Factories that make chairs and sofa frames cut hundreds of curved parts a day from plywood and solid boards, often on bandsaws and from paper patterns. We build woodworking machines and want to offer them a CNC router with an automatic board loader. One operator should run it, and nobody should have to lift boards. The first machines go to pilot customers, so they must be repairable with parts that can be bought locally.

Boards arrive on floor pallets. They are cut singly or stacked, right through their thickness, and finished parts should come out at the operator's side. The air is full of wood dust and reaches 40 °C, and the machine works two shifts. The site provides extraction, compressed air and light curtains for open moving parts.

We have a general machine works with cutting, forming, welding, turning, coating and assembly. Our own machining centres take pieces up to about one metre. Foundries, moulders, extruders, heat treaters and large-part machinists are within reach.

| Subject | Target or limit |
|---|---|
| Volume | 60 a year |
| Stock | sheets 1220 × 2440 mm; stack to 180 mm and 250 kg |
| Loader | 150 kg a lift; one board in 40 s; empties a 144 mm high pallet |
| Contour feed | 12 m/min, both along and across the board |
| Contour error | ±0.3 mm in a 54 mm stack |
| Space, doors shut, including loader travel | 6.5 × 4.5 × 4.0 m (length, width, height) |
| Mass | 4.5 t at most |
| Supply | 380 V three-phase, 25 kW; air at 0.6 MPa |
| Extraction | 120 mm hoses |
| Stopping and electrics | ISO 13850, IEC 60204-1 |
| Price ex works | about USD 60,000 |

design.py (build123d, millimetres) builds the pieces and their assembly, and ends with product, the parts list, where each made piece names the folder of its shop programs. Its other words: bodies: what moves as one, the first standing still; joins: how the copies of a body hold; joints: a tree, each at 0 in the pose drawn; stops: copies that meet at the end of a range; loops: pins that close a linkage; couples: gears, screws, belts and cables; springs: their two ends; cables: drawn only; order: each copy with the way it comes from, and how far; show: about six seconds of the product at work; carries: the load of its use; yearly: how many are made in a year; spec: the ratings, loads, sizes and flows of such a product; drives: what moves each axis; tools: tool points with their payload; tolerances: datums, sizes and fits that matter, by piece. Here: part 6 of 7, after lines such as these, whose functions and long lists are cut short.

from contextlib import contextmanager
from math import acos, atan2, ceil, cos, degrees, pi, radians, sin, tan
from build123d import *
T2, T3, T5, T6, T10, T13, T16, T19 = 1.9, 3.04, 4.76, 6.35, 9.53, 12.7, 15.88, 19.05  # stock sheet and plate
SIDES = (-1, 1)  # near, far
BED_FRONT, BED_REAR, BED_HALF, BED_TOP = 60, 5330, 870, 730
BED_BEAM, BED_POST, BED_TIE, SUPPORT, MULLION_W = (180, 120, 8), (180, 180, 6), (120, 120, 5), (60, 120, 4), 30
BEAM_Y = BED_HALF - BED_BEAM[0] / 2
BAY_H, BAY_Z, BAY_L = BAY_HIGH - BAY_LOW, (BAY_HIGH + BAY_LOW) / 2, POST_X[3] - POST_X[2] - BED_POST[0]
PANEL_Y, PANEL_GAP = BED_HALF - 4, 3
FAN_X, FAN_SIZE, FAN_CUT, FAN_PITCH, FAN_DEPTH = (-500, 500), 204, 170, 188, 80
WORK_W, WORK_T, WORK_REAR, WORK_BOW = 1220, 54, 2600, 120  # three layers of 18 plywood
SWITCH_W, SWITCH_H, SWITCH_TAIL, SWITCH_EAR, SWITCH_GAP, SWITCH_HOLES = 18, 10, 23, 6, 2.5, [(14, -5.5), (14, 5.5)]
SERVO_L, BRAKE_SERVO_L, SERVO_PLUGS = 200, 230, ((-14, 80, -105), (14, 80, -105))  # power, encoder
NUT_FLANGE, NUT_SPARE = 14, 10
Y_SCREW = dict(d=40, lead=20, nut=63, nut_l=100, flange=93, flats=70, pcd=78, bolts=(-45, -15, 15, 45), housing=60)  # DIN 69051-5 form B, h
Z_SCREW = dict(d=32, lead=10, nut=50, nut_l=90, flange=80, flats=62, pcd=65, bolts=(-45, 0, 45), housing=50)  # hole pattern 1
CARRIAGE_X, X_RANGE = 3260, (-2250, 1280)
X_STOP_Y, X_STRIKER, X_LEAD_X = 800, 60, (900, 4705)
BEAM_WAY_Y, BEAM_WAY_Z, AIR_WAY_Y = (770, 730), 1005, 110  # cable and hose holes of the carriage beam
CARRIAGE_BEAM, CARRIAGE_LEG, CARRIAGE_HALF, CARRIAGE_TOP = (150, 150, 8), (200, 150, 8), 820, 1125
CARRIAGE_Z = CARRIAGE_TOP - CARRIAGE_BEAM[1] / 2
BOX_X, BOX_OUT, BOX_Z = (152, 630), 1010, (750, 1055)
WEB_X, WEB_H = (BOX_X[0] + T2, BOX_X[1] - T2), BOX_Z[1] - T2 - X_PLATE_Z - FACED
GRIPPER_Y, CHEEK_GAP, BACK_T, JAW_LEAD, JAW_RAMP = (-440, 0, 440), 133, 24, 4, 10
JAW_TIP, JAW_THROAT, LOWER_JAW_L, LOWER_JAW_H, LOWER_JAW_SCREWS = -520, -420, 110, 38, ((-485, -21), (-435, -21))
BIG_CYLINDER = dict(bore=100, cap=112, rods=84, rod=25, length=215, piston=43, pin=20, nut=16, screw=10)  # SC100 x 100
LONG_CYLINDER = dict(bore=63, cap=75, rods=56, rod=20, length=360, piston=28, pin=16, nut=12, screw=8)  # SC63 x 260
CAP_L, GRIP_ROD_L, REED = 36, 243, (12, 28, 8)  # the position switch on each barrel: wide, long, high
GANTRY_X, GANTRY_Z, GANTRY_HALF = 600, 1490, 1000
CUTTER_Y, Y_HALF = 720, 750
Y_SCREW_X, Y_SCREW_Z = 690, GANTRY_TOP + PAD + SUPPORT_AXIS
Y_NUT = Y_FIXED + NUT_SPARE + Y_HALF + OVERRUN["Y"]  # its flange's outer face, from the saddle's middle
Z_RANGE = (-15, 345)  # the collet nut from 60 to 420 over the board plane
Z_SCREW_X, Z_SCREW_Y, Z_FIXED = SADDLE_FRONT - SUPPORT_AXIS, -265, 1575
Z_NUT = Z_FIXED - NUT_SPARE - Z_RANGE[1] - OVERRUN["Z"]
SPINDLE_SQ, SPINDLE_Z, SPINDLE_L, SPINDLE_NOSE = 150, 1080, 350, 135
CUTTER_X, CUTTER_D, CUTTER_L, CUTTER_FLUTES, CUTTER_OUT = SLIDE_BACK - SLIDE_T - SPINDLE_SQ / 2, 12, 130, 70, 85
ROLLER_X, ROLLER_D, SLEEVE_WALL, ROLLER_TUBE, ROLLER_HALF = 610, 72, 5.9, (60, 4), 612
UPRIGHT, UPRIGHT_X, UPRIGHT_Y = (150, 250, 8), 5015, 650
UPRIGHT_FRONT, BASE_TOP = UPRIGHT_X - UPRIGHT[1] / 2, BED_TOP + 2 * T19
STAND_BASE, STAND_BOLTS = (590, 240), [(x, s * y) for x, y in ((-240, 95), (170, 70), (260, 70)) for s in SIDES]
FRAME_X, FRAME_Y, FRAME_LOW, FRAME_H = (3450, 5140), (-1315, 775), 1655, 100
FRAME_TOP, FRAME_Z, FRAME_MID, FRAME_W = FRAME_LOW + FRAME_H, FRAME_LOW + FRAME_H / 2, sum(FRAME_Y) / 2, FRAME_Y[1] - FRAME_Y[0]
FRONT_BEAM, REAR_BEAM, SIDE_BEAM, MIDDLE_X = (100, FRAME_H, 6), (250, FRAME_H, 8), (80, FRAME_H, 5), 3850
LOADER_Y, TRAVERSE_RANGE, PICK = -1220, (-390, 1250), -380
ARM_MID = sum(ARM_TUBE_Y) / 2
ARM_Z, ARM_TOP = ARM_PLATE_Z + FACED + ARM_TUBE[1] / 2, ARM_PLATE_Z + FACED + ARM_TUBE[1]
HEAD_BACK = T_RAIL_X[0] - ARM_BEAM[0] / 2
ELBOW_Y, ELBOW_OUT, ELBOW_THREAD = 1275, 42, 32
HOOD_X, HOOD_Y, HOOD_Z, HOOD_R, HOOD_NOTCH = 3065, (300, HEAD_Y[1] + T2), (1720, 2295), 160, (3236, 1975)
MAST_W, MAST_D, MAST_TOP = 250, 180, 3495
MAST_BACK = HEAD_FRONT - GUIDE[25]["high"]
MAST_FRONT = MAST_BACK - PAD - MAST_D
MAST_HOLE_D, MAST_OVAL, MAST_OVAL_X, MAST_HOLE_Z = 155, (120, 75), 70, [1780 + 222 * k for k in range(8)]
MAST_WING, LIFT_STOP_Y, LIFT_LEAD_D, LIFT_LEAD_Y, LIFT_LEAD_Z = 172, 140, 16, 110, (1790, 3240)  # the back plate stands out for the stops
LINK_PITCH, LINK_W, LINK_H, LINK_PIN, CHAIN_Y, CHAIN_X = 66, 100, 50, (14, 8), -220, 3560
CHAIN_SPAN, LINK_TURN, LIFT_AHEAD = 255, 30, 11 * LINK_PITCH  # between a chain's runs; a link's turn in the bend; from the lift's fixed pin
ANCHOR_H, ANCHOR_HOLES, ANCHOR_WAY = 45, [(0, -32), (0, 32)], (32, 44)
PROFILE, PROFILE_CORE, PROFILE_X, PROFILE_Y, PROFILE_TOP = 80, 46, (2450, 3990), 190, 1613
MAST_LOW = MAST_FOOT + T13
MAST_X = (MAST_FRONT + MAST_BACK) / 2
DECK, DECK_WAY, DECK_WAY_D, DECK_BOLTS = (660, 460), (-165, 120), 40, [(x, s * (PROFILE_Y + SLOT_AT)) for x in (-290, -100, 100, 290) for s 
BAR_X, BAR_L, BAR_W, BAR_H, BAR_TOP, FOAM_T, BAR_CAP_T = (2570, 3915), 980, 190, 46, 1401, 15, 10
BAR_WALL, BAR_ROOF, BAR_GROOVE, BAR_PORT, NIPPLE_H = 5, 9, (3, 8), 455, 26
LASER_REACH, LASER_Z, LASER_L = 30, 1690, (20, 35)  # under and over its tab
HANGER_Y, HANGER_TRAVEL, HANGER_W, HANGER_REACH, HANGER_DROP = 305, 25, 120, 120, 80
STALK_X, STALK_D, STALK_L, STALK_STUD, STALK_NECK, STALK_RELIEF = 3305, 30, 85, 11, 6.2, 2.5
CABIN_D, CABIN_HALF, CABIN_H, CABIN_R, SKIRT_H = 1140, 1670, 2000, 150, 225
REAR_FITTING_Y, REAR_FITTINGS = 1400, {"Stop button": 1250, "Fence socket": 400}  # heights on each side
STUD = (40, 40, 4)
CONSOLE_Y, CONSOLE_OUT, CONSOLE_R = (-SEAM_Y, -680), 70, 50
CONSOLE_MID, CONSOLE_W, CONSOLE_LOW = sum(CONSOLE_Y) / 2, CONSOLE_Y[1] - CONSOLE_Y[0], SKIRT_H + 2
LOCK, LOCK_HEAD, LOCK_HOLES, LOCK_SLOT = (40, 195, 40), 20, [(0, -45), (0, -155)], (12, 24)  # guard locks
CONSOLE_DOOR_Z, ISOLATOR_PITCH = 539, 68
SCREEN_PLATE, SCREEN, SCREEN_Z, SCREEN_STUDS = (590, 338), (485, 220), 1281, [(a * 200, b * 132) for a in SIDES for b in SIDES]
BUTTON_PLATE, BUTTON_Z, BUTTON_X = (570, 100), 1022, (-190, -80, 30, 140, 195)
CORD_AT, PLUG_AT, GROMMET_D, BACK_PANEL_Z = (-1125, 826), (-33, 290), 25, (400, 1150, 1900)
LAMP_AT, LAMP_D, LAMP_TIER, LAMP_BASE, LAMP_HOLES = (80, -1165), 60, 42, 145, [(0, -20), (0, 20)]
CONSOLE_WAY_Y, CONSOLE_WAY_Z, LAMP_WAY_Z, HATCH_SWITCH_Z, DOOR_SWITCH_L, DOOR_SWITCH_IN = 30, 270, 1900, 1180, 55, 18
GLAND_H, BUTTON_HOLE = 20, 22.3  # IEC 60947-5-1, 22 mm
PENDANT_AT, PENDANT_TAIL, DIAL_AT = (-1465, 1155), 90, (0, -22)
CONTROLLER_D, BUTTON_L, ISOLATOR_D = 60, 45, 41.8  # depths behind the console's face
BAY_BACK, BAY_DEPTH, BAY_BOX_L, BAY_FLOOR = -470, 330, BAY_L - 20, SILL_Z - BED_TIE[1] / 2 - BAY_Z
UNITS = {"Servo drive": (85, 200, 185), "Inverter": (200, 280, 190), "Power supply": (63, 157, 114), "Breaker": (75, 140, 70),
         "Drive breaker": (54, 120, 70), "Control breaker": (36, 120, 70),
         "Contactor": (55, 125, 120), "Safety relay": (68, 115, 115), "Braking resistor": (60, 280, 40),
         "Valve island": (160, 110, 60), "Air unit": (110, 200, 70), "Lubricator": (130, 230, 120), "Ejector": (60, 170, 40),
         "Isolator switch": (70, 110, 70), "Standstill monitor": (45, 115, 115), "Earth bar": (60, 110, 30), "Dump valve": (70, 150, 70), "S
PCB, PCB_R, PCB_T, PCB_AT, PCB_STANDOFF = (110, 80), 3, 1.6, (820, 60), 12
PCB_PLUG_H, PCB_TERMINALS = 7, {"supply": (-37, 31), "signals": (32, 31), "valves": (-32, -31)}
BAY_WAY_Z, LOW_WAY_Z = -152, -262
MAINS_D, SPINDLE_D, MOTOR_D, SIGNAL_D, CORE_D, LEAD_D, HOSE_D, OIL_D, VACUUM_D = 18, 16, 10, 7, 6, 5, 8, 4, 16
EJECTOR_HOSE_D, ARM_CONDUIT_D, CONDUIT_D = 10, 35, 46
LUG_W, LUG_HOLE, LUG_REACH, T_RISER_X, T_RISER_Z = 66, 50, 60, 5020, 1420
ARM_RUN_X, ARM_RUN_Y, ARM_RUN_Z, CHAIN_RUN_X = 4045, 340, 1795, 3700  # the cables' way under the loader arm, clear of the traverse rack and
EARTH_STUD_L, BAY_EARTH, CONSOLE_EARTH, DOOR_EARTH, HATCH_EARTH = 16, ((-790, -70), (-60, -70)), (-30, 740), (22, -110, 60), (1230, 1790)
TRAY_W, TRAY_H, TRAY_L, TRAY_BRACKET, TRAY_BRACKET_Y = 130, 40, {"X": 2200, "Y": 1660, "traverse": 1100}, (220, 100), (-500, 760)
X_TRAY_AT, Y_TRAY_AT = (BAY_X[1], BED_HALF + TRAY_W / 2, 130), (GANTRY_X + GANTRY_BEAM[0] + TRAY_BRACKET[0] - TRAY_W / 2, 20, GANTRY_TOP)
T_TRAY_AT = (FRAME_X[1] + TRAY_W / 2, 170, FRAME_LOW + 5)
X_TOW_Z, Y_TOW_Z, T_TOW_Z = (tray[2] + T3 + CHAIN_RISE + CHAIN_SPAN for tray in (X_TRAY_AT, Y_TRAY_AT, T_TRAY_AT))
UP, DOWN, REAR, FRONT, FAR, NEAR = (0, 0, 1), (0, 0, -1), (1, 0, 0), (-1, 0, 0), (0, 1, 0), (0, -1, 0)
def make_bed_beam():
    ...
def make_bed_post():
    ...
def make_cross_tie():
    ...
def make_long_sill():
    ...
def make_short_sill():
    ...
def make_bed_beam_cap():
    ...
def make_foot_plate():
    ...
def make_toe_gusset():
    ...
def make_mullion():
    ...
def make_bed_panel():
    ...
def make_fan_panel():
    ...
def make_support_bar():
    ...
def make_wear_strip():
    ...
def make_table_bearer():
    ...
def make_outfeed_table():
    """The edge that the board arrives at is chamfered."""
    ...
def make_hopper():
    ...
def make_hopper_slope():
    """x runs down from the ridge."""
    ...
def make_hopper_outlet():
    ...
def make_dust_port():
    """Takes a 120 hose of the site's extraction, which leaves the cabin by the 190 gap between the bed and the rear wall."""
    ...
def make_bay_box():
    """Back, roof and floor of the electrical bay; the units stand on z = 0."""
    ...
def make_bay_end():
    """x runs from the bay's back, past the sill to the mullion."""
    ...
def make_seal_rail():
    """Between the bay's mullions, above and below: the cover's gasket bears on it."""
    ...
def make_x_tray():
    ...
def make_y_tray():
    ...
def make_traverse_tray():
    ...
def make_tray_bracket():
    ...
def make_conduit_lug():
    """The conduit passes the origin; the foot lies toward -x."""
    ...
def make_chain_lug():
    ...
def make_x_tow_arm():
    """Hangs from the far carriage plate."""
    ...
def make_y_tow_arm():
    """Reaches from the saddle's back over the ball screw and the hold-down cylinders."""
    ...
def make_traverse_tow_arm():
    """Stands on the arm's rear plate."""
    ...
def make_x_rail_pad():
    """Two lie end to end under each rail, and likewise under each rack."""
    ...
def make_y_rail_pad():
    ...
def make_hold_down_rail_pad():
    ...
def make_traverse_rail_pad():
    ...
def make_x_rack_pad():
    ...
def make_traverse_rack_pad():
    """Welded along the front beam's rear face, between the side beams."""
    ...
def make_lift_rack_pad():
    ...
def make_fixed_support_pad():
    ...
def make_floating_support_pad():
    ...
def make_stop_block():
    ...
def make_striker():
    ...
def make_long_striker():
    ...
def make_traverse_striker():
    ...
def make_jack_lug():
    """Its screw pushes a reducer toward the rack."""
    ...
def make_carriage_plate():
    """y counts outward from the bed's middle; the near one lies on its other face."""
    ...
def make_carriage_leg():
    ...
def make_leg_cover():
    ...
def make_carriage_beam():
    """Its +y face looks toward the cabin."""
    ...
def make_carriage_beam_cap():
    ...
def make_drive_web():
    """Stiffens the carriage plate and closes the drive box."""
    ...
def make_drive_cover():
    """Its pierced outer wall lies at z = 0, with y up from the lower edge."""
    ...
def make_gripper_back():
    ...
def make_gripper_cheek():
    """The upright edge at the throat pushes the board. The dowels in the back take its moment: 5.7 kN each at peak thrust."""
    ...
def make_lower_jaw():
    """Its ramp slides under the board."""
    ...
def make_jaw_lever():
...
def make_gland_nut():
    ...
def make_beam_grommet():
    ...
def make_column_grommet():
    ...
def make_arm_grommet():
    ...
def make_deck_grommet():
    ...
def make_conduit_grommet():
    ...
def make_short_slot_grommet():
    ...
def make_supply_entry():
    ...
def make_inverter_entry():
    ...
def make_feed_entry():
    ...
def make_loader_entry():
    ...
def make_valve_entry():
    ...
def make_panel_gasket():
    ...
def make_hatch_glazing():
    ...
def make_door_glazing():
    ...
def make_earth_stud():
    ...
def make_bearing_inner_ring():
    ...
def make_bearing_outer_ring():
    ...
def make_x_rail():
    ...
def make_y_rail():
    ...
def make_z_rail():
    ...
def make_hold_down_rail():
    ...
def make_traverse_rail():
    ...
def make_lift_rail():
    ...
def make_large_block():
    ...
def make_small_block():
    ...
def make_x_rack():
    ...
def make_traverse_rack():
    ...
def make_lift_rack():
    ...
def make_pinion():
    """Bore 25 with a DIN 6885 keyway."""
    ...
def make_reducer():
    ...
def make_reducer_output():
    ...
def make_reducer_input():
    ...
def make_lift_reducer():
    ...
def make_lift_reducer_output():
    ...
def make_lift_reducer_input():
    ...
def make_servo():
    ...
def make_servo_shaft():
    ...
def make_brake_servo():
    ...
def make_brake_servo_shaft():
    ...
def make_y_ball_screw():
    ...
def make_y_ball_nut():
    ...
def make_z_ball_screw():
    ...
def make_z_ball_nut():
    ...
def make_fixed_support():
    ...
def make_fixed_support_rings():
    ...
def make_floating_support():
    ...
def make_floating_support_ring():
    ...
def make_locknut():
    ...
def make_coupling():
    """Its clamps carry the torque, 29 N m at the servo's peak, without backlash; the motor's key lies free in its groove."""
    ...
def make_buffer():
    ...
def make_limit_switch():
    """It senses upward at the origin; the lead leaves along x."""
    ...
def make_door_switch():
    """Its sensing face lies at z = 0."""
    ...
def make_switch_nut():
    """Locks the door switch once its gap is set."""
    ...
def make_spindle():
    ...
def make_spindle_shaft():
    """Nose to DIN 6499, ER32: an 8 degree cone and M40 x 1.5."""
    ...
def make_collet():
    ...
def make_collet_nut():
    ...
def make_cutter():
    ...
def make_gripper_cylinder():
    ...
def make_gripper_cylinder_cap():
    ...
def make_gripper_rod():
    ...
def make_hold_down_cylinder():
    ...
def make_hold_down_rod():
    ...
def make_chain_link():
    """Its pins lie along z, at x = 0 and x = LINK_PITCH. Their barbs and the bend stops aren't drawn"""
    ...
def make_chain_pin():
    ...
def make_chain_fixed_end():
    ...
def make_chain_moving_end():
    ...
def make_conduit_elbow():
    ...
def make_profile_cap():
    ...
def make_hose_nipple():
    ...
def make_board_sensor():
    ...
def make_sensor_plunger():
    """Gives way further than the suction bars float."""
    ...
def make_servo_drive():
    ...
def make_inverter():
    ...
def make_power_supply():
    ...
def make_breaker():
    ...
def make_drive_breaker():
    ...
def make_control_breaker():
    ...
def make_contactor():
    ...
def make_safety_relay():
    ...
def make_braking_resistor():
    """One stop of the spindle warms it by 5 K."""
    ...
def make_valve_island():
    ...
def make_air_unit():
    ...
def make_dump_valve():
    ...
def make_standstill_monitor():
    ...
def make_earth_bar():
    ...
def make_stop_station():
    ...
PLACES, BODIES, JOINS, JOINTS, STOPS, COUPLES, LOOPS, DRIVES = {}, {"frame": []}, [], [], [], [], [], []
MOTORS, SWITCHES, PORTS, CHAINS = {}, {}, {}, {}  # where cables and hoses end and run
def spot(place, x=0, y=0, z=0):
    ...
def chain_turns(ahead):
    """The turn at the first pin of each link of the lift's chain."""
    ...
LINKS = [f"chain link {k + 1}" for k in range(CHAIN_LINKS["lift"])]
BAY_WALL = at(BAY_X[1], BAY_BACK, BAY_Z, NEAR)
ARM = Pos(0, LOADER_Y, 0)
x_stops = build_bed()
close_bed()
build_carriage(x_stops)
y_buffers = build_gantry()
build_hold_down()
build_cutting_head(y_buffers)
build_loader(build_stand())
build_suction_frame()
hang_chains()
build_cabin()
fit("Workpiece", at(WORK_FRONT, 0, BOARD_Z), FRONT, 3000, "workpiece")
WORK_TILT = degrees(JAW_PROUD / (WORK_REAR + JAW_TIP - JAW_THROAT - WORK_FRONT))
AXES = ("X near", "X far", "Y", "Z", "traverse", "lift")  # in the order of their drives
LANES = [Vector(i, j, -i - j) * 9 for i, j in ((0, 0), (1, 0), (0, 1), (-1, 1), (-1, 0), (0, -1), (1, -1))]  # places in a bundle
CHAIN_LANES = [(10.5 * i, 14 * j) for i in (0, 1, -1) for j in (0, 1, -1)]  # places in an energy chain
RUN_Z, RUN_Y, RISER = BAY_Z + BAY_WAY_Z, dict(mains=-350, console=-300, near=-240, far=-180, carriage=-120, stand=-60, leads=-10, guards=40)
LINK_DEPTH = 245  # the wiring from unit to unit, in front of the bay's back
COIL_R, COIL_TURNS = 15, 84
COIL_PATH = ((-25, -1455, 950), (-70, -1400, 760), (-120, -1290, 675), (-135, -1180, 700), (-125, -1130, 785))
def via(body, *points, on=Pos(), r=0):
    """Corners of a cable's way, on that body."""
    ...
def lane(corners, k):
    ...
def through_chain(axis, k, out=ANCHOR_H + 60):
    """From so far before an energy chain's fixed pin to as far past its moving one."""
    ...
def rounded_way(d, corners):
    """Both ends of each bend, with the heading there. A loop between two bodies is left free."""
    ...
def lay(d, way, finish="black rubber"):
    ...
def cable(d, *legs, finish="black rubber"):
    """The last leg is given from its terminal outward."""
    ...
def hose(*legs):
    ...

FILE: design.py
def from_bay(name, number, x, run, k=0):
    """From a unit's lower terminals through the slot below, to a run under the bed."""
    _, h, depth = UNITS[name]
    x, y, z = spot(PORTS[name][number], x, 16 - h / 2, depth / 2)
    level, low = RUN_Z + LANES[k].Z, BAY_Z + LOW_WAY_Z + LANES[k].Z
    down = [(x, y, low), (x, BAY_BACK + 70, low)] if name == "Inverter" else [(x, y, level)]
    return via("frame", (x, y, z), *down, (x, RUN_Y[run] + LANES[k].Y, level))


def from_drive(axis, socket, run, k):
    return from_bay("Servo drive", AXES.index(axis), 12 * socket - 30, run, k)


def strip(name, number=0, x=0, end=1, out=LINK_DEPTH):
    """From a terminal strip on a unit's front."""
    _, h, depth = UNITS[name]
    return via("frame", (x, end * (h / 2 - 24), depth - 12), (x, end * (h / 2 - 24), out), on=PORTS[name][number])


def plug(axis, socket, body, out=60):
    x, y, z = SERVO_PLUGS[socket]
    return via(body, (x, y, z), (x, y, z - out), on=MOTORS[axis])


def switch_tail(axis, end, body, out=35):
    return via(body, (SWITCH_TAIL, 0, SWITCH_EAR / 2), (SWITCH_TAIL + out, 0, SWITCH_EAR / 2), on=SWITCHES[axis][end])


def reed_tail(size, place, body):
    x, z = size["bore"] / 2 + 3.5 + REED[2], size["length"] - CAP_L - 2 - REED[1] / 2
    return via(body, (x, 0, z), (x + 25, 0, z), on=place)


def air_port(size, place, end, body, out, r=0):
    z = (CAP_L / 2, size["length"] - CAP_L / 2)[end]
    return via(body, (-size["cap"] / 2 - 12, 0, z), (-size["cap"] / 2 - 12 - out, 0, z), on=place, r=r)


def board_terminal(name, out):
    x, y = PCB_TERMINALS[name]
    return via("frame", (x, y, PCB_STANDOFF - T3 + PCB_T + PCB_PLUG_H), (x, y, out), on=BAY_WALL * Pos(*PCB_AT))


def wire_bay():
    feeders = ((("Breaker", 0, 0), ("Contactor", 0, 0), 1), (("Contactor", 0, 0), ("Contactor", 1, 0), -1),
               (("Contactor", 1, 0), ("Inverter", 0, -40), 1), (("Inverter", 0, 20), ("Drive breaker", 0, 0), 1))
    for (a, i, x), (b, j, u), end in feeders:
        for phase in (-1, 0, 1):
            out = LINK_DEPTH - 7 * (1 + phase)
            cable(CORE_D, strip(a, i, x + 14 * phase, end, out), strip(b, j, u - 14 * phase, end, out))
    drives = [("Servo drive", k) for k in range(len(AXES))]
    cable(MOTOR_D, strip("Drive breaker", end=-1), strip(*drives[0], -6))
    for a, b in zip(drives, drives[1:]):
        cable(MOTOR_D, strip(*a, 6), strip(*b, -6))
    for a, b in zip([("Inverter", 0), *drives], drives):
        cable(LEAD_D, strip(*a, 25, -1, 205), strip(*b, -25, -1, 205), finish="green plastic")
    cable(LEAD_D, strip("Breaker", x=-28, out=110), strip("Control breaker", x=-5, out=110))
    cable(SIGNAL_D, strip("Control breaker", end=-1, out=170), strip("Power supply", x=-18, end=-1, out=170))
    for d, x, u in ((MOTOR_D, 0, -12), (LEAD_D, -18, 12)):  # braking current, cut-out
        inside, outside = from_bay("Inverter", 0, x, "mains")[:2], from_bay("Braking resistor", 0, u, "mains")[:1]
        (x, _, z), (u, y, _) = inside[1][1], outside[0][1]
        cable(d, inside, via("frame", (x, y + 40, z), (u, y + 40, z), (u, y, z + 100)), outside)
    cable(LEAD_D, strip("Power supply", x=-18, out=150), strip("Safety relay", x=12, out=150))
    for k in range(2):
        cable(LEAD_D, strip("Safety relay", x=-12 * k, out=170 - 20 * k), strip("Contactor", k, 23, out=170 - 20 * k))
        cable(LEAD_D, strip("Safety relay", x=20 + 8 * k, out=205 + 8 * k), strip("Servo drive", AXES.index(("Z", "lift")[k]), -25, out=205 + 8 * k))
        fan = via("frame", (FAN_X[k], 0, PANEL_Y + BAY_BACK - FAN_DEPTH), (FAN_X[k], 0, 200), on=BAY_WALL)
        cable(LEAD_D, strip("Power supply", x=18 * k, end=-1, out=200), fan)
    cable(LEAD_D, strip("Safety relay", x=-20, out=221), board_terminal("supply", 221))
    stop_line = [(("Safety relay", 0, 28), ("Inverter", 0, -80)), (("Safety relay", 0, 18), (*drives[0], -36)), *[((*a, 36), (*b, -36)) for a, b in zip(drives, drives[1:])]]
    for a, b in stop_line:
        cable(LEAD_D, strip(*a, -1, 225), strip(*b, -1, 225), finish="yellow plastic")
    cable(LEAD_D, strip("Inverter", x=80, end=-1, out=235), strip("Standstill monitor", end=-1, out=235))  # senses the motor's three phases
    cable(LEAD_D, strip("Standstill monitor", x=-10, out=160), strip("Safety relay", x=-28, out=160))
    cable(LEAD_D, strip("Standstill monitor", x=10, out=175), strip("Power supply", x=9, out=175))
    x = PCB_AT[0] + PCB_TERMINALS["valves"][0]
    cable(SIGNAL_D, board_terminal("valves", 70), via("frame", (x, BAY_WAY_Z, 70), (x, BAY_WAY_Z, BAY_BACK - RUN_Y["mains"]), on=BAY_WALL), from_bay("Valve island", 0, -72, "mains"))
    cable(LEAD_D, from_bay("Safety relay", 0, 30, "mains", 3), from_bay("Valve island", 0, 72, "mains", 3))  # stop valves
    cable(LEAD_D, from_bay("Safety relay", 0, 30, "mains", 4), from_bay("Dump valve", 0, 0, "mains", 4))
    hose(strip("Air unit", x=-30, out=110), strip("Dump valve", x=15, out=110))
    hose(strip("Dump valve", x=-15, out=130), strip("Valve island", x=30, out=130))
    cable(EJECTOR_HOSE_D, strip("Air unit", x=30, out=110), strip("Valve island", x=-30, out=110), finish="#14202c plastic")
    inlet = strip("Air unit", x=-30, end=-1, out=200)
    cable(VACUUM_D, inlet, via("frame", (BED_REAR, *tuple(inlet[1][1])[1:])), finish="#2860c8 plastic")  # the site's air, from the bed's open rear


def wire_earth():
    def lug(name, k, out):
        return via(name if k and name in BODIES else "frame", (0, 0, EARTH_STUD_L), (0, 0, out), on=PORTS["earth", name][k])

    def earth(*legs):
        cable(CORE_D, *legs, finish="#8aa820 plastic")

    def terminal(y, out):
        return via("frame", (UNITS["Isolator switch"][0] / 2, y, 40), (out, y, 40), on=PORTS["Isolator switch"][0])

    beside = CONSOLE_MID - 25
    earth(terminal(-20, 75), via("frame", (0, CONSOLE_MID - 75, 400), (0, beside, CONSOLE_WAY_Z), (445, beside, CONSOLE_WAY_Z), (445, RUN_Y["mains"] - 9, RUN_Z + 9)),
          from_bay("Earth bar", 0, 0, "mains", 5))
    earth(lug("cabin", 0, 200), terminal(20, 140))
    earth(lug("console back", 0, 40), terminal(0, 170))
    earth(lug("bay", 0, 80), strip("Earth bar", x=-20, end=-1, out=80))
    earth(strip("Earth bar", x=10, out=140), strip("Power supply", x=-27, end=-1, out=140))
    earth(strip("Earth bar", x=20, end=-1, out=215), strip("Inverter", x=-92, end=-1, out=215))
    for k in range(len(AXES)):
        earth(strip("Earth bar", x=-25 + 6 * k, out=262), strip("Servo drive", k, 36, out=262))
    for door in ("near door", "far door", "console door"):
        earth(lug(door, 0, 60), lug(door, 1, 60))
    earth(lug("hatch", 0, 80), lug("hatch", 1, 80 + STUD[0]))
    earth(lug("fan panel", 0, 200), lug("fan panel", 1, 50))


def wire_console():
    inside, low, high = CONTROLLER_D - CONSOLE_OUT, SCREEN_Z - SCREEN[1] / 2 - 5, SCREEN_Z + SCREEN[1] / 2 + 5
    x, switch = inside - 8, PORTS["Isolator switch"][0]
    way_z, case = CONSOLE_WAY_Z - CONSOLE_DOOR_Z, UNITS["Isolator switch"][1] / 2 - 16
    cable(MAINS_D, via("frame", (PLUG_AT[0], CONSOLE_Y[0] - GLAND_H, PLUG_AT[1]), (PLUG_AT[0], CONSOLE_Y[0] + 20, PLUG_AT[1]), (0, CONSOLE_MID - 160, PLUG_AT[1])),
          via("frame", (0, case, 40), (0, case + 90, 40), (160, case + 90, 40), on=switch))
    cable(MAINS_D, via("frame", (0, -case, 45), (0, way_z, 45), on=switch),
          via("frame", (420, CONSOLE_MID, CONSOLE_WAY_Z), (420, RUN_Y["mains"], RUN_Z)), from_bay("Breaker", 0, 0, "mains", 1))
    drop = CONSOLE_MID + 65
    trunk = via("frame", (0, drop, 800), (0, drop, CONSOLE_WAY_Z), (350, drop, CONSOLE_WAY_Z), (350, RUN_Y["console"], RUN_Z))
    signals = PCB_AT[0] + PCB_TERMINALS["signals"][0]
    ends = (from_bay("Power supply", 0, -10, "console", 0), from_bay("Inverter", 0, -40, "console", 1),
            board_terminal("signals", 90) + lane(via("frame", (signals, BAY_WAY_Z, 90), (signals, BAY_WAY_Z, BAY_BACK - RUN_Y["console"]), on=BAY_WALL), 2),
            from_bay("Safety relay", 0, -30, "console", 3))
    for k, end in enumerate(ends):
        cable(SIGNAL_D, via("frame", (x, drop - 20 * k, low), (x, drop - 20 * k, 900)), lane(trunk, k), end)
    for k, across in enumerate(BUTTON_X):
        y = CONSOLE_MID - across
        button = via("frame", (BUTTON_L - CONSOLE_OUT - T3, y, BUTTON_Z), (20, y, BUTTON_Z))
        if k < 2:  # stop, reset
            cable(LEAD_D, button, lane(trunk, 3), from_bay("Safety relay", 0, -15 - 7 * k, "console", 3))
        else:
            cable(LEAD_D, button, via("frame", (inside, y, low + 30), (20, y, low + 30)))
    for k, place in enumerate(SWITCHES["doors"], 4):
        tail = via("frame", (0, 0, -DOOR_SWITCH_L), (0, 0, -DOOR_SWITCH_L - 25), on=place)
        down = via("frame", (*tuple(tail[1][1])[:2], RUN_Z), (470, tail[1][1].Y, RUN_Z), (470, RUN_Y["console"], RUN_Z))
        cable(LEAD_D, tail, lane(trunk if k == 4 else down, k), from_bay("Safety relay", 0, 10 * k - 45, "console", k))
    cable(LEAD_D, via("frame", (*LAMP_AT, CABIN_H), (*LAMP_AT, LAMP_WAY_Z)), via("frame", (x, LAMP_AT[1], high), (x, LAMP_AT[1], LAMP_WAY_Z)))
    spine, coil = Spline(*COIL_PATH), []
    for k in range(4 * COIL_TURNS + 1):
        centre, axis = spine @ (k / 4 / COIL_TURNS), spine % (k / 4 / COIL_TURNS)
        out = axis.cross(Vector(REAR)).normalized().rotate(Axis((0, 0, 0), axis), 90 * k)
        coil.append(("frame", centre + out * COIL_R, axis.cross(out)))
    tail = ("frame", Vector(COIL_PATH[0][0], PENDANT_AT[0], PENDANT_AT[1] - PENDANT_TAIL), Vector(DOWN))
    lay(LEAD_D, [tail, *coil, *rounded_way(LEAD_D, via("frame", (-CONSOLE_OUT - 10, *CORD_AT), (x, *CORD_AT), (x, CORD_AT[0], low)))])


def wire_guards():
    """Locks, stop buttons and fence sockets; those of the cabin cross to the bed ahead of its first post."""
    tails = [via("frame", (0, LOCK_HEAD - LOCK[1], LOCK[2] / 2), (0, LOCK_HEAD - LOCK[1] - 30, LOCK[2] / 2), (0, LOCK_HEAD - LOCK[1] - 30, LOCK[2] + 30), on=place) for place in SWITCHES["locks"]]
    tails += [via("frame", (0, 0, -BUTTON_L), (0, 0, -BUTTON_L - 45 + 15 * k), on=PORTS[piece, s]) for s in SIDES for k, piece in enumerate(REAR_FITTINGS)]
    for k, tail in enumerate(tails):
        x, y, _ = tail[-1][1]
        across = lane(via("frame", (x, y, RUN_Z), (390, y, RUN_Z), (390, RUN_Y["guards"], RUN_Z)), k)
        cable(LEAD_D, tail, across, from_bay("Safety relay", 0, 7 * k - 28, "guards", 1))
    for k, s in enumerate(SIDES):
        _, h, depth = UNITS["Stop station"]
        x, y, z = spot(PORTS["Stop station"][k], -20 * s, 16 - h / 2, depth / 2)
        inboard = s * (UPRIGHT_Y - STAND_BASE[1] / 2 - 70)
        down = via("frame", (x, y, z), (x, y, 860), (x, inboard, 810), (x, inboard, RUN_Z + 20), (x, RUN_Y["guards"], RUN_Z))
        cable(LEAD_D, down, from_bay("Safety relay", 0, 7 * k + 21, "guards", 1))


def wire_carriage():
    home, tray_y, floor = Pos(CARRIAGE_X, 0, 0), X_TRAY_AT[1], 65
    gap, window, middle = BOX_OUT - 21, WEB_X[0] + 65, CARRIAGE_BEAM[0] / 2

    def trunk(k):
        under = via("frame", (2650, RUN_Y["carriage"], RUN_Z), (2650, 300, floor), (2650, tray_y, floor), (2950, tray_y, X_TOW_Z - CHAIN_SPAN), r=100)
        rising = via("carriage", (window, tray_y, X_TOW_Z), (window, gap, BOX_Z[0] - 60), (window, gap, BEAM_WAY_Z), on=home)
        return lane(under, k % len(LANES)) + through_chain("X", k) + lane(rising, k % len(LANES))

    def into_beam(y):
        return via("carriage", (window, y, BEAM_WAY_Z), (middle, y, BEAM_WAY_Z), on=home)

    def shifted(corners, z):
        return [(body, point + Vector(0, 0, z), r) for body, point, r in corners]

    for socket, d in enumerate((MOTOR_D, SIGNAL_D)):
        cable(d, from_drive("X far", socket, "carriage", socket), trunk(socket), plug("X far", socket, "carriage", 80))
        across = shifted(into_beam(BEAM_WAY_Y[0]) + into_beam(-BEAM_WAY_Y[0])[::-1], 10 * socket - 4)
        cable(d, from_drive("X near", socket, "carriage", 2 + socket), trunk(2 + socket), across, plug("X near", socket, "carriage", 80))
    for end in range(2):  # each port has a tee: the air goes on from gripper to gripper
        feed = from_bay("Valve island", 0, 12 * end - 55, "carriage", 4 + end) + trunk(4 + end) + shifted(into_beam(BEAM_WAY_Y[1]), 9 * end - 4.5)
        for number in range(len(GRIPPER_Y), 0, -1):
            barrel, y, z = f"jaw cylinder {number}", GRIPPER_Y[number - 1] + AIR_WAY_Y, CARRIAGE_Z + 9 * end - 4.5
            port = air_port(BIG_CYLINDER, PORTS[barrel], end, barrel, 70 + 30 * end, 70)
            arriving, leaving = [port + via("carriage", (-270 - 10 * end, y + side, z + 15 + 90 * end), (-90, y + side, z), (middle, y + side, z), on=home, r=50) for side in (4.5, -4.5)]
            hose(feed, arriving)
            feed = leaving
    for k, (y, source) in enumerate(zip(GRIPPER_Y, (("X near", 4), ("X near", 5), ("X far", 4))), 1):
        barrel = f"jaw cylinder {k}"
        reed = reed_tail(BIG_CYLINDER, PORTS[barrel], barrel)
        out = via("carriage", (middle, y + AIR_WAY_Y, CARRIAGE_Z), (-45, y + AIR_WAY_Y, CARRIAGE_Z), (-45, y + AIR_WAY_Y, reed[0][1].Z), on=home)
        cable(LEAD_D, from_drive(*source, "carriage", 6), trunk(5 + k), into_beam(BEAM_WAY_Y[1] - 7), out, reed)
    for s, motor in zip(SIDES, AXES):
        for end, x in enumerate(X_LEAD_X):
            tail, y, middle = switch_tail(motor, end, "frame", 10), s * BEAM_Y, BED_TOP - BED_BEAM[1] / 2
            leaves = X_LEAD_X[0] if s < 0 else x  # the near rear lead runs inside the beam, past the bay
            inside = [(x, y, middle), (leaves, y, middle)] if leaves != x else []
            drop = via("frame", (x + 20 - 40 * end, tail[1][1].Y, BED_TOP + 9), (x, y, BED_TOP + 12), *inside, (leaves, y, RUN_Z), (leaves, RUN_Y["leads"], RUN_Z))
            cable(LEAD_D, tail, drop, from_drive(motor, 2 + end, "leads", end))


def wire_gantry():
    home, tray_x, high = Pos(0, CUTTER_Y, 0), Y_TRAY_AT[0], Y_TOW_Z
    risers = {s: via("frame", (RISER[0], RUN_Y[run], RUN_Z), (RISER[0], s * RISER[1], RUN_Z), (RISER[0], s * RISER[1], 1250), r=70) for s, run in zip(SIDES, ("near", "far"))}

    def trunk(k, start=0):
        rising = risers[1] + via("frame", (tray_x, RISER[1], 1450), (tray_x, RISER[1], high - CHAIN_SPAN), r=70)
        return lane(rising[start:], k % len(LANES)) + through_chain("Y", k) + lane(via("saddle", (tray_x, 230, high), on=home, r=55), k % len(LANES))

    for socket, d in enumerate((MOTOR_D, SIGNAL_D)):
        motor = plug("Y", socket, "frame")
        cable(d, from_drive("Y", socket, "near", socket), lane(risers[-1], socket), via("frame", (RISER[0], *tuple(motor[1][1])[1:])), motor)
        over = via("saddle", (610, 200, high), (610, -150, high), (Z_SCREW_X - 80, -150, high), on=home)
        cable(d, from_drive("Z", socket, "far", 1 + socket), trunk(1 + socket), lane(over, 1 + socket), plug("Z", socket, "saddle", 70))
    for end in range(2):
        tail = switch_tail("Z", end, "saddle")
        x, _, z = tail[1][1]
        down = via("saddle", (x, 200, high - 20), (x, 70 - 10 * end, 1800), (x, 70 - 10 * end, z), on=home)
        cable(LEAD_D, from_drive("Z", 2 + end, "far", 3 + end), trunk(3 + end), down, tail)
    for k, source, x, below, d in ((0, ("Inverter", 0, 30), -105, 55, SPINDLE_D), (5, ("Air unit", 0, 0), -85, 75, HOSE_D), (6, ("Inverter", 0, 60), -90, 35, LEAD_D)):
        box = via("Z slide", (x, 45, SPINDLE_L - below), (x, 200, SPINDLE_L - below), on=PORTS["spindle"], r=55)
        cable(d, from_bay(*source, "far", k), trunk(k), via("saddle", (CUTTER_X + x, 200, high + LANES[k].Z), on=home, r=55), box)
    for end, (s, run) in enumerate(zip(SIDES, ("near", "far"))):
        tail, past = switch_tail("Y", end, "frame"), s * (GANTRY_HALF + 45)
        x, _, z = tail[1][1]
        cable(LEAD_D, from_drive("Y", 2 + end, run, 6), lane(risers[s], 6), via("frame", (RISER[0], past, z), (x, past, z)), tail)
        reed = reed_tail(LONG_CYLINDER, PORTS["hold-down", s], "frame")
        cable(LEAD_D, from_drive("Y", 4 + end, run, 5), lane(risers[s], 5), via("frame", (RISER[0] + 16, s * RISER[1], 1700), (RISER[0] + 16, *tuple(reed[1][1])[1:])), reed)
        for port in range(2):
            beside = lane(lane(risers[s], 2 + port), 2 + port)
            hose(from_bay("Valve island", 0, 24 * end + 12 * port - 20, run, 2 + port), beside, air_port(LONG_CYLINDER, PORTS["hold-down", s], port, "frame", 230))
    nozzle = via("Z slide", (-100, 0, SPINDLE_L - 100), (-100, 0, -70), (-50, 0, -125), on=PORTS["spindle"])
    cable(12, nozzle, [], finish="#2860c8 plastic")  # jointed air nozzle that clears the kerf
    pump = strip("Lubricator", end=-1, out=160)
    cable(LEAD_D, from_bay("Power supply", 0, 10, "far", 1), lane(lane(risers[1][:2], 1), 1), pump)
    y_flange, z_flange, side = Y_NUT + NUT_FLANGE / 2, Z_NUT - NUT_FLANGE / 2, Z_SCREW_Y - 115
    to_nuts = (via("saddle", (Y_SCREW_X, y_flange, Y_SCREW_Z + Y_SCREW["flats"] / 2), (Y_SCREW_X, y_flange, high + 20), (Y_SCREW_X, 200, high + 20), on=home),
               via("Z slide", (Z_SCREW_X, Z_SCREW_Y - Z_SCREW["flange"] / 2, z_flange), (Z_SCREW_X, side, z_flange), on=home)
               + via("saddle", (Z_SCREW_X, side, high), (630, side, high), (630, 200, high), on=home))
    for k, to_nut in enumerate(to_nuts):  # oil lines; the guide blocks are greased by hand
        outlet = strip("Lubricator", x=20 * k, out=160)
        cable(OIL_D, outlet, via("frame", (RISER[0], *tuple(outlet[1][1])[1:])), trunk(7 + k, 2), to_nut, finish="white plastic")

def wire_loader():
    free, under, beside, below, tray_x = ARM_RUN_X, ARM_RUN_Z, UPRIGHT_Y - UPRIGHT[0] / 2 - LUG_REACH, FRAME_LOW - CONDUIT_D / 2 - 2, T_TRAY_AT[0]
    conduit = via("frame", (5025, 495, 500), (5025, 495, 900), (T_RISER_X, beside, 1250), (T_RISER_X, beside, below), (T_RISER_X, -380, below), r=3.3 * CONDUIT_D)
    cable(CONDUIT_D, conduit, [])

    def trunk(k):
        rising = (via("frame", (5025, RUN_Y["stand"], RUN_Z), (5025, 495, RUN_Z), r=100) + conduit
                  + via("frame", (T_RISER_X, -500, below), (tray_x, -500, below), (tray_x, -430, T_TOW_Z - CHAIN_SPAN)))
        onto_arm = via("arm", (tray_x, ARM_RUN_Y, T_TOW_Z), (4350, ARM_RUN_Y, 1900), on=ARM, r=55)
        return lane(rising, k % len(LANES)) + through_chain("traverse", k) + lane(onto_arm, k % len(LANES))

    front = HEAD_BACK - ELBOW_OUT
    cable(ARM_CONDUIT_D, via("arm", (front, ELBOW_Y - 45, ARM_Z), (front, HOOD_Y[1] - 10, ARM_Z), on=ARM), [])
    for socket, d in enumerate((MOTOR_D, SIGNAL_D)):
        z, motor = ARM_Z + 9 * socket - 4, plug("lift", socket, "arm", 50)
        x, _, top = motor[1][1]
        arm = via("arm", (free, ARM_MID, under), (free, 1000, under), (free, ELBOW_Y, z), (front - 4, ELBOW_Y, z), (front - 4, 470, z), (x, 470, z), (x, 470, top), on=ARM)
        cable(d, from_drive("lift", socket, "stand", socket), trunk(socket), arm, motor)
        cable(d, from_drive("traverse", socket, "stand", 2 + socket), trunk(2 + socket), plug("traverse", socket, "arm", 150))

    def to_column(k):
        """Through the energy chain and a side window, into the column."""
        window, x = CHAIN_END[1] - 60 + 5 * k, MAST_FRONT + MAST_OVAL_X
        across = lane(via("arm", (MIDDLE_X, ARM_RUN_Y, under + 50), (CHAIN_RUN_X, ARM_RUN_Y, under), (CHAIN_RUN_X, 100, under),
                          (CHAIN_RUN_X, CHAIN_Y, under + 20), (CHAIN_X, CHAIN_Y, under + 25), on=ARM), k)
        return trunk(min(4 + k, len(CHAIN_LANES) - 1)) + across + through_chain("lift", k) + via("column", (x, -MAST_W / 2, window), (x, 10 * k - 30, window), on=ARM)

    def through_deck(k):
        x, y, side = MAST_X + DECK_WAY[0], DECK_WAY[1], LANES[k + 1]
        return via("column", (MAST_FRONT + MAST_OVAL_X, 10 * k - 30, MAST_HOLE_Z[0] + 40), (MAST_FRONT - 20, 10 * k + 10, MAST_HOLE_Z[0] - 20),
                   (x + side.X, y + side.Y, MAST_LOW + 30), (x + side.X, y + side.Y, PROFILE_TOP - 110), on=ARM, r=40)

    def down_stand(y, z):
        """From the rear beam's front face, past the stand's ties, to the run under the bed."""
        ahead, behind = UPRIGHT_FRONT - 10, UPRIGHT_FRONT + 60
        return via("frame", (ahead, y, z), (ahead, y, 800), (behind, y, 760), (behind, y, RUN_Z), (behind, RUN_Y["leads"], RUN_Z))

    def ejector(y):
        return via("column", (0, y, UNITS["Ejector"][2]), (0, y, 110), on=PORTS["Ejector"][0])

    for k, d in enumerate((EJECTOR_HOSE_D, HOSE_D)):  # vacuum and blow-off
        cable(d, from_bay("Valve island", 0, 40 + 12 * k, "stand", 4), to_column(k), through_deck(k), ejector(20 * k), finish="#14202c plastic")
    cable(LEAD_D, from_drive("lift", 2, "stand", 5), to_column(2), through_deck(2), ejector(-25))
    sensor = via("column", (0, -STALK_D / 2, STALK_L + 13), (0, -50, STALK_L + 13), (0, -50, 30), on=PORTS["stalk"])
    cable(LEAD_D, from_drive("lift", 3, "stand", 5), to_column(3), through_deck(3), sensor)
    for end, z in enumerate(LIFT_LEAD_Z[::-1]):
        way = via("column", (MAST_X, LIFT_LEAD_Y - 10, z), (MAST_BACK - 30, LIFT_LEAD_Y, z), (MAST_BACK + 15, LIFT_LEAD_Y, z), on=ARM)
        cable(LEAD_D, from_drive("lift", 4 + end, "stand", 6), to_column(4 + end), way, switch_tail("lift", end, "column", 8))
        tail, side = switch_tail("traverse", end, "frame", 50), FRAME_Y[end] - SIDES[end] * (SIDE_BEAM[0] + 6)
        x, _, top = tail[1][1]
        along = via("frame", (x, side, top), (x + 100, side, FRAME_Z), (UPRIGHT_FRONT - 10, side, FRAME_Z)) + down_stand(12 * end - 418, FRAME_Z)
        cable(LEAD_D, from_drive("traverse", 2 + end, "leads", 2 + end), along[::-1], tail)
    x, y, z = spot(PORTS["laser"], z=LASER_L[1])
    along = via("frame", (x, y, z), (x, y, z + 20), (x, y + 45, z + 20), (x, y + 45, LASER_Z), (UPRIGHT_FRONT - 10, y + 45, LASER_Z)) + down_stand(-430, LASER_Z)
    cable(LEAD_D, along, from_bay("Power supply", 0, 22, "leads", 4))
    for s, x, name in zip(SIDES, BAR_X, ("front bar", "rear bar")):
        low, half = PROFILE_TOP - PROFILE - 18, UNITS["Ejector"][0] / 2
        cable(VACUUM_D, via(name, (0, 0, NIPPLE_H), (0, 0, low - BAR_TOP), on=PORTS[name]), via("column", (x - s * 70, HANGER_Y, low), (x - s * 110, 30, low), on=ARM),
              via("column", (s * half, -30, 20), (s * 200, -30, 20), on=PORTS["Ejector"][0]))


for wire in (wire_bay, wire_earth, wire_console, wire_guards, wire_carriage, wire_gantry, wire_loader):
    wire()
for chained in TRAY_L:
    cable(LINK_H, through_chain(chained, 0, ANCHOR_H - 5), [], finish="black plastic")


def work_cycle():
    """The grippers take the board and trace its bow past the cutter while the loader dips to the stack; then it comes over the bed."""
    reach, dips, half = WORK_REAR - CARRIAGE_X - JAW_THROAT, 9, WORK_W / 2
    radius = (half ** 2 + WORK_BOW ** 2) / (2 * WORK_BOW) + CUTTER_D / 2

    def jaws(angle):
        return {f"jaw {k + 1}": angle for k in range(len(GRIPPER_Y))}

    def lift(z):
        turns = zip(LINKS[1:-1], chain_turns(LIFT_AHEAD + z)[1:], chain_turns(LIFT_AHEAD)[1:])
        return {"lift": z, **{link: round(turn - drawn, 3) for link, turn, drawn in turns}}

    steps = [{"move": {"traverse": PICK, "X": reach + LOWER_JAW_L, "workpiece.turn": WORK_TILT, "spindle": 360, **jaws(12)}, "seconds": 0.8},
             {"move": {"X": reach, "spindle": 720}, "seconds": 0.4}, {"move": {"spindle": 1440, **jaws(-0.74)}, "seconds": 0.4}]
    for k in range(1, 2 * dips + 1):
        y = CUTTER_Y * (1 - k / dips)
        pull = round(max((radius ** 2 - y ** 2) ** 0.5 - radius + WORK_BOW, 0), 1)
        steps.append({"move": {"Y": y - CUTTER_Y, "X": reach + pull, "workpiece.slide": -pull, "roller": -degrees(2 * pull / ROLLER_D), "spindle": 1440 + 360 * k,
                               **lift(-2 * LINK_PITCH * min(k, 2 * dips - k))}, "seconds": 0.2, "steady": True})
    return steps + [{"move": {"Z": Z_RANGE[1], "hold-down": 100, **jaws(12)}, "seconds": 0.5}, {"move": {"traverse": -LOADER_Y, "X": 1200, "Y": 0}, "seconds": 1.3}]


SHOW = work_cycle()


def copies(name, piece):
    return [place * piece for place in PLACES[name]]


if __name__ == "__main__":
    assembly = Compound(children=[
        *copies("Bed beam", make_bed_beam()),  # Bed beam
        *copies("Bed post", make_bed_post()),  # Bed post
        *copies("Cross tie", make_cross_tie()),  # Cross tie
        *copies("Long sill", make_long_sill()),  # Long sill
        *copies("Short sill", make_short_sill()),  # Short sill
        *copies("Bed beam cap", make_bed_beam_cap()),  # Bed beam cap
        *copies("Foot plate", make_foot_plate()),  # Foot plate
        *copies("Toe gusset", make_toe_gusset()),  # Toe gusset
        *copies("Mullion", make_mullion()),  # Mullion
        *copies("Bed panel", make_bed_panel()),  # Bed panel
        *copies("Fan panel", make_fan_panel()),  # Fan panel
        *copies("Support bar", make_support_bar()),  # Support bar
        *copies("Wear strip", make_wear_strip()),  # Wear strip
        *copies("Table bearer", make_table_bearer()),  # Table bearer
        *copies("Outfeed table", make_outfeed_table()),  # Outfeed table
        *copies("Hopper", make_hopper()),  # Hopper
        *copies("Hopper slope", make_hopper_slope()),  # Hopper slope
        *copies("Hopper outlet", make_hopper_outlet()),  # Hopper outlet
        *copies("Dust port", make_dust_port()),  # Dust port
        *copies("Bay box", make_bay_box()),  # Bay box
        *copies("Bay end", make_bay_end()),  # Bay end
        *copies("Seal rail", make_seal_rail()),  # Seal rail
        *copies("X tray", make_x_tray()),  # X tray
        *copies("Y tray", make_y_tray()),  # Y tray
        *copies("Traverse tray", make_traverse_tray()),  # Traverse tray
        *copies("Tray bracket", make_tray_bracket()),  # Tray bracket
        *copies("Conduit lug", make_conduit_lug()),  # Conduit lug
        *copies("Chain lug", make_chain_lug()),  # Chain lug
        *copies("X tow arm", make_x_tow_arm()),  # X tow arm
        *copies("Y tow arm", make_y_tow_arm()),  # Y tow arm
        *copies("Traverse tow arm", make_traverse_tow_arm()),  # Traverse tow arm
        *copies("X rail pad", make_x_rail_pad()),  # X rail pad
        *copies("Y rail pad", make_y_rail_pad()),  # Y rail pad
        *copies("Hold-down rail pad", make_hold_down_rail_pad()),  # Hold-down rail pad
        *copies("Traverse rail pad", make_traverse_rail_pad()),  # Traverse rail pad
        *copies("X rack pad", make_x_rack_pad()),  # X rack pad
        *copies("Traverse rack pad", make_traverse_rack_pad()),  # Traverse rack pad
        *copies("Lift rack pad", make_lift_rack_pad()),  # Lift rack pad
        *copies("Fixed support pad", make_fixed_support_pad()),  # Fixed support pad
        *copies("Floating support pad", make_floating_support_pad()),  # Floating support pad
        *copies("Stop block", make_stop_block()),  # Stop block
        *copies("Striker", make_striker()),  # Striker
        *copies("Long striker", make_long_striker()),  # Long striker
        *copies("Traverse striker", make_traverse_striker()),  # Traverse striker
        *copies("Jack lug", make_jack_lug()),  # Jack lug
        *copies("Carriage plate", make_carriage_plate()),  # Carriage plate
        *copies("Carriage leg", make_carriage_leg()),  # Carriage leg
        *copies("Leg cover", make_leg_cover()),  # Leg cover
        *copies("Carriage beam", make_carriage_beam()),  # Carriage beam
        *copies("Carriage beam cap", make_carriage_beam_cap()),  # Carriage beam cap
        *copies("Drive web", make_drive_web()),  # Drive web
        *copies("Drive cover", make_drive_cover()),  # Drive cover
        *copies("Gripper back", make_gripper_back()),  # Gripper back
        *copies("Gripper cheek", make_gripper_cheek()),  # Gripper cheek
        *copies("Lower jaw", make_lower_jaw()),  # Lower jaw
        *copies("Jaw lever", make_jaw_lever()),  # Jaw lever
        *copies("Jaw pivot", make_jaw_pivot()),  # Jaw pivot
        *copies("Pivot bush", make_pivot_bush()),  # Pivot bush
        *copies("Jaw pad", make_jaw_pad()),  # Jaw pad
        *copies("Gantry seat", make_gantry_seat()),  # Gantry seat
        *copies("Gantry foot", make_gantry_foot()),  # Gantry foot
        *copies("Gantry column", make_gantry_column()),  # Gantry column
        *copies("Gantry beam", make_gantry_beam()),  # Gantry beam
        *copies("Gantry cap", make_gantry_cap()),  # Gantry cap
        *copies("Gantry end", make_gantry_end()),  # Gantry end
        *copies("Y motor plate", make_y_motor_plate()),  # Y motor plate
        *copies("Cylinder deck", make_cylinder_deck()),  # Cylinder deck
        *copies("Saddle", make_saddle()),  # Saddle
        *copies("Z motor plate", make_z_motor_plate()),  # Z motor plate
        *copies("Z slide", make_z_slide()),  # Z slide
        *copies("Y nut housing", make_y_nut_housing()),  # Y nut housing
        *copies("Z nut housing", make_z_nut_housing()),  # Z nut housing
        *copies("Hold-down end", make_hold_down_end()),  # Hold-down end
        *copies("Hold-down wing", make_hold_down_wing()),  # Hold-down wing
        *copies("Hold-down beam", make_hold_down_beam()),  # Hold-down beam
        *copies("Roller tube", make_roller_tube()),  # Roller tube
        *copies("Roller sleeve", make_roller_sleeve()),  # Roller sleeve
        *copies("Roller hub", make_roller_hub()),  # Roller hub
        *copies("Stub axle", make_stub_axle()),  # Stub axle
        *copies("Stand seat", make_stand_seat()),  # Stand seat
        *copies("Stand foot", make_stand_foot()),  # Stand foot
        *copies("Upright", make_upright()),  # Upright
        *copies("Laser tab", make_laser_tab()),  # Laser tab
        *copies("Upright gusset", make_upright_gusset()),  # Upright gusset
        *copies("Upright rib", make_upright_rib()),  # Upright rib
        *copies("Stand tie", make_stand_tie()),  # Stand tie
        *copies("Side brace", make_side_brace()),  # Side brace
        *copies("Front brace", make_front_brace()),  # Front brace
        *copies("Rear beam", make_rear_beam()),  # Rear beam
        *copies("Front beam", make_front_beam()),  # Front beam
        *copies("Middle beam", make_middle_beam()),  # Middle beam
        *copies("Side beam", make_side_beam()),  # Side beam
        *copies("Rear beam cap", make_rear_beam_cap()),  # Rear beam cap
        *copies("Front beam cap", make_front_beam_cap()),  # Front beam cap
        *copies("Arm front plate", make_arm_front_plate()),  # Arm front plate
        *copies("Arm rear plate", make_arm_rear_plate()),  # Arm rear plate
        *copies("Arm tube", make_arm_tube()),  # Arm tube
        *copies("Arm tube cap", make_arm_tube_cap()),  # Arm tube cap
        *copies("Arm beam", make_arm_beam()),  # Arm beam
        *copies("Arm beam cap", make_arm_beam_cap()),  # Arm beam cap
        *copies("Head plate", make_head_plate()),  # Head plate
        *copies("Lift drive plate", make_lift_drive_plate()),  # Lift drive plate
        *copies("Hood post", make_hood_post()),  # Hood post
        *copies("Hood wrap", make_hood_wrap()),  # Hood wrap
        *copies("Hood near side", make_hood_near_side()),  # Hood near side
        *copies("Hood far side", make_hood_far_side()),  # Hood far side
        *copies("Head guard", make_head_guard()),  # Head guard
        *copies("Chain shelf", make_chain_shelf()),  # Chain shelf
        *copies("Chain bracket", make_chain_bracket()),  # Chain bracket
        *copies("Column channel", make_column_channel()),  # Column channel
        *copies("Column back", make_column_back()),  # Column back
        *copies("Column diaphragm", make_column_diaphragm()),  # Column diaphragm
        *copies("Column foot", make_column_foot()),  # Column foot
        *copies("Column cap", make_column_cap()),  # Column cap
        *copies("Frame deck", make_frame_deck()),  # Frame deck
        *copies("Frame profile", make_frame_profile()),  # Frame profile
        *copies("Hanger bracket", make_hanger_bracket()),  # Hanger bracket
        *copies("Hanger bush", make_hanger_bush()),  # Hanger bush
        *copies("Hanger rod", make_hanger_rod()),  # Hanger rod
        *copies("Hanger collar", make_hanger_collar()),  # Hanger collar
        *copies("Hanger spring", make_hanger_spring()),  # Hanger spring
        *copies("Hanger foot", make_hanger_foot()),  # Hanger foot
        *copies("Suction bar", make_suction_bar()),  # Suction bar
        *copies("Bar cap", make_bar_cap()),  # Bar cap
        *copies("Suction foam", make_suction_foam()),  # Suction foam
        *copies("Probe stalk", make_probe_stalk()),  # Probe stalk
        *copies("Cabin post", make_cabin_post()),  # Cabin post
        *copies("Hatch post", make_hatch_post()),  # Hatch post
        *copies("Middle post", make_middle_post()),  # Middle post
        *copies("Console post", make_console_post()),  # Console post
        *copies("Eaves rail", make_eaves_rail()),  # Eaves rail
        *copies("Roof rib", make_roof_rib()),  # Roof rib
        *copies("Front rail", make_front_rail()),  # Front rail
        *copies("Console rail", make_console_rail()),  # Console rail
        *copies("Corner rail", make_corner_rail()),  # Corner rail
        *copies("Side rail", make_side_rail()),  # Side rail
        *copies("Rear rail", make_rear_rail()),  # Rear rail
        *copies("Cabin tie", make_cabin_tie()),  # Cabin tie
        *copies("Near shell", make_near_shell()),  # Near shell
        *copies("Far shell", make_far_shell()),  # Far shell
        *copies("Near skirt", make_near_skirt()),  # Near skirt
        *copies("Far skirt", make_far_skirt()),  # Far skirt
        *copies("Front skirt", make_front_skirt()),  # Front skirt
        *copies("Front panel", make_front_panel()),  # Front panel
        *copies("Outlet jamb", make_outlet_jamb()),  # Outlet jamb
        *copies("Outlet guide", make_outlet_guide()),  # Outlet guide
        *copies("Front header", make_front_header()),  # Front header
        *copies("Rear header", make_rear_header()),  # Rear header
        *copies("Roof", make_roof()),  # Roof
        *copies("Console face", make_console_face()),  # Console face
        *copies("Console near side", make_console_near_side()),  # Console near side
        *copies("Console far side", make_console_far_side()),  # Console far side
        *copies("Console back", make_console_back()),  # Console back
        *copies("Desk top", make_desk_top()),  # Desk top
        *copies("Desk rim", make_desk_rim()),  # Desk rim
        *copies("Desk rib", make_desk_rib()),  # Desk rib
        *copies("Screen plate", make_screen_plate()),  # Screen plate
        *copies("Button plate", make_button_plate()),  # Button plate
        *copies("Side door", make_side_door()),  # Side door
        *copies("Console door", make_console_door()),  # Console door
        *copies("Side door rebate", make_side_door_rebate()),  # Side door rebate
        *copies("Console door rebate", make_console_door_rebate()),  # Console door rebate
        *copies("Hatch", make_hatch()),  # Hatch
        *copies("Strut lug", make_strut_lug()),  # Strut lug
        *copies("Hatch frame", make_hatch_frame()),  # Hatch frame
        *copies("Door frame", make_door_frame()),  # Door frame
        *copies("Lock plate", make_lock_plate()),  # Lock plate
        *copies("Key pad", make_key_pad()),  # Key pad
        *copies("Hatch pane", make_hatch_pane()),  # Hatch pane
        *copies("Door pane", make_door_pane()),  # Door pane
        *copies("Valve board", make_valve_board()),  # Valve board
        *copies("Levelling screw", make_levelling_screw()),  # Levelling screw
        *copies("Weld stud", make_weld_stud()),  # Weld stud
        *copies("Clinch stud", make_clinch_stud()),  # Clinch stud
        *copies("Standoff", make_standoff()),  # Standoff
        *copies("T-nut", make_t_nut()),  # T-nut
        *copies("Jaw clevis bolt", make_jaw_clevis_bolt()),  # Jaw clevis bolt
        *copies("Hold-down clevis bolt", make_hold_down_clevis_bolt()),  # Hold-down clevis bolt
        *copies("Hatch pivot", make_hatch_pivot()),  # Hatch pivot
        *copies("Strut pin", make_strut_pin()),  # Strut pin
        *copies("Strut top pin", make_strut_top_pin()),  # Strut top pin
        *copies("Handle", make_handle()),  # Handle
        *copies("Cord grommet", make_cord_grommet()),  # Cord grommet
        *copies("Lamp grommet", make_lamp_grommet()),  # Lamp grommet
        *copies("Supply gland", make_supply_gland()),  # Supply gland
        *copies("Gland nut", make_gland_nut()),  # Gland nut
        *copies("Beam grommet", make_beam_grommet()),  # Beam grommet
        *copies("Column grommet", make_column_grommet()),  # Column grommet
        *copies("Arm grommet", make_arm_grommet()),  # Arm grommet
        *copies("Deck grommet", make_deck_grommet()),  # Deck grommet
        *copies("Conduit grommet", make_conduit_grommet()),  # Conduit grommet
        *copies("Short slot grommet", make_short_slot_grommet()),  # Short slot grommet
        *copies("Supply entry", make_supply_entry()),  # Supply entry
        *copies("Inverter entry", make_inverter_entry()),  # Inverter entry
        *copies("Feed entry", make_feed_entry()),  # Feed entry
        *copies("Loader entry", make_loader_entry()),  # Loader entry
        *copies("Valve entry", make_valve_entry()),  # Valve entry
        *copies("Panel gasket", make_panel_gasket()),  # Panel gasket
        *copies("Hatch glazing", make_hatch_glazing()),  # Hatch glazing
        *copies("Door glazing", make_door_glazing()),  # Door glazing
        *copies("Earth stud", make_earth_stud()),  # Earth stud
        *copies("Bearing inner ring", make_bearing_inner_ring()),  # Bearing inner ring
        *copies("Bearing outer ring", make_bearing_outer_ring()),  # Bearing outer ring
        *copies("X rail", make_x_rail()),  # X rail
        *copies("Y rail", make_y_rail()),  # Y rail
        *copies("Z rail", make_z_rail()),  # Z rail
        *copies("Hold-down rail", make_hold_down_rail()),  # Hold-down rail
        *copies("Traverse rail", make_traverse_rail()),  # Traverse rail
        *copies("Lift rail", make_lift_rail()),  # Lift rail
        *copies("Large block", make_large_block()),  # Large block
        *copies("Small block", make_small_block()),  # Small block
        *copies("X rack", make_x_rack()),  # X rack
        *copies("Traverse rack", make_traverse_rack()),  # Traverse rack
        *copies("Lift rack", make_lift_rack()),  # Lift rack
        *copies("Pinion", make_pinion()),  # Pinion
        *copies("Reducer", make_reducer()),  # Reducer
        *copies("Reducer output", make_reducer_output()),  # Reducer output
        *copies("Reducer input", make_reducer_input()),  # Reducer input
        *copies("Lift reducer", make_lift_reducer()),  # Lift reducer
        *copies("Lift reducer output", make_lift_reducer_output()),  # Lift reducer output
        *copies("Lift reducer input", make_lift_reducer_input()),  # Lift reducer input
        *copies("Servo", make_servo()),  # Servo
        *copies("Servo shaft", make_servo_shaft()),  # Servo shaft
        *copies("Brake servo", make_brake_servo()),  # Brake servo
        *copies("Brake servo shaft", make_brake_servo_shaft()),  # Brake servo shaft
        *copies("Y ball screw", make_y_ball_screw()),  # Y ball screw
        *copies("Y ball nut", make_y_ball_nut()),  # Y ball nut
        *copies("Z ball screw", make_z_ball_screw()),  # Z ball screw
        *copies("Z ball nut", make_z_ball_nut()),  # Z ball nut
        *copies("Fixed support", make_fixed_support()),  # Fixed support
        *copies("Fixed support rings", make_fixed_support_rings()),  # Fixed support rings
        *copies("Floating support", make_floating_support()),  # Floating support
        *copies("Floating support ring", make_floating_support_ring()),  # Floating support ring
        *copies("Locknut", make_locknut()),  # Locknut
        *copies("Coupling", make_coupling()),  # Coupling
        *copies("Buffer", make_buffer()),  # Buffer
        *copies("Limit switch", make_limit_switch()),  # Limit switch
        *copies("Door switch", make_door_switch()),  # Door switch
        *copies("Switch nut", make_switch_nut()),  # Switch nut
        *copies("Spindle", make_spindle()),  # Spindle
        *copies("Spindle shaft", make_spindle_shaft()),  # Spindle shaft
        *copies("Collet", make_collet()),  # Collet
        *copies("Collet nut", make_collet_nut()),  # Collet nut
        *copies("Cutter", make_cutter()),  # Cutter
        *copies("Gripper cylinder", make_gripper_cylinder()),  # Gripper cylinder
        *copies("Gripper cylinder cap", make_gripper_cylinder_cap()),  # Gripper cylinder cap
        *copies("Gripper rod", make_gripper_rod()),  # Gripper rod
        *copies("Hold-down cylinder", make_hold_down_cylinder()),  # Hold-down cylinder
        *copies("Hold-down rod", make_hold_down_rod()),  # Hold-down rod
        *copies("Chain link", make_chain_link()),  # Chain link
        *copies("Chain pin", make_chain_pin()),  # Chain pin
        *copies("Chain fixed end", make_chain_fixed_end()),  # Chain fixed end
        *copies("Chain moving end", make_chain_moving_end()),  # Chain moving end
        *copies("X chain end", make_chain_fixed_end()),  # X chain end
        *copies("Y chain end", make_chain_fixed_end()),  # Y chain end
        *copies("Traverse chain end", make_chain_fixed_end()),  # Traverse chain end
        *copies("Conduit elbow", make_conduit_elbow()),  # Conduit elbow
        *copies("Profile cap", make_profile_cap()),  # Profile cap
        *copies("Hose nipple", make_hose_nipple()),  # Hose nipple
        *copies("Board sensor", make_board_sensor()),  # Board sensor
        *copies("Sensor plunger", make_sensor_plunger()),  # Sensor plunger
        *copies("Servo drive", make_servo_drive()),  # Servo drive
        *copies("Inverter", make_inverter()),  # Inverter
        *copies("Power supply", make_power_supply()),  # Power supply
        *copies("Breaker", make_breaker()),  # Breaker
        *copies("Drive breaker", make_drive_breaker()),  # Drive breaker
        *copies("Control breaker", make_control_breaker()),  # Control breaker
        *copies("Contactor", make_contactor()),  # Contactor
        *copies("Safety relay", make_safety_relay()),  # Safety relay
        *copies("Braking resistor", make_braking_resistor()),  # Braking resistor
        *copies("Valve island", make_valve_island()),  # Valve island
        *copies("Air unit", make_air_unit()),  # Air unit
        *copies("Dump valve", make_dump_valve()),  # Dump valve
        *copies("Standstill monitor", make_standstill_monitor()),  # Standstill monitor
        *copies("Earth bar", make_earth_bar()),  # Earth bar
        *copies("Stop station", make_stop_station()),  # Stop station
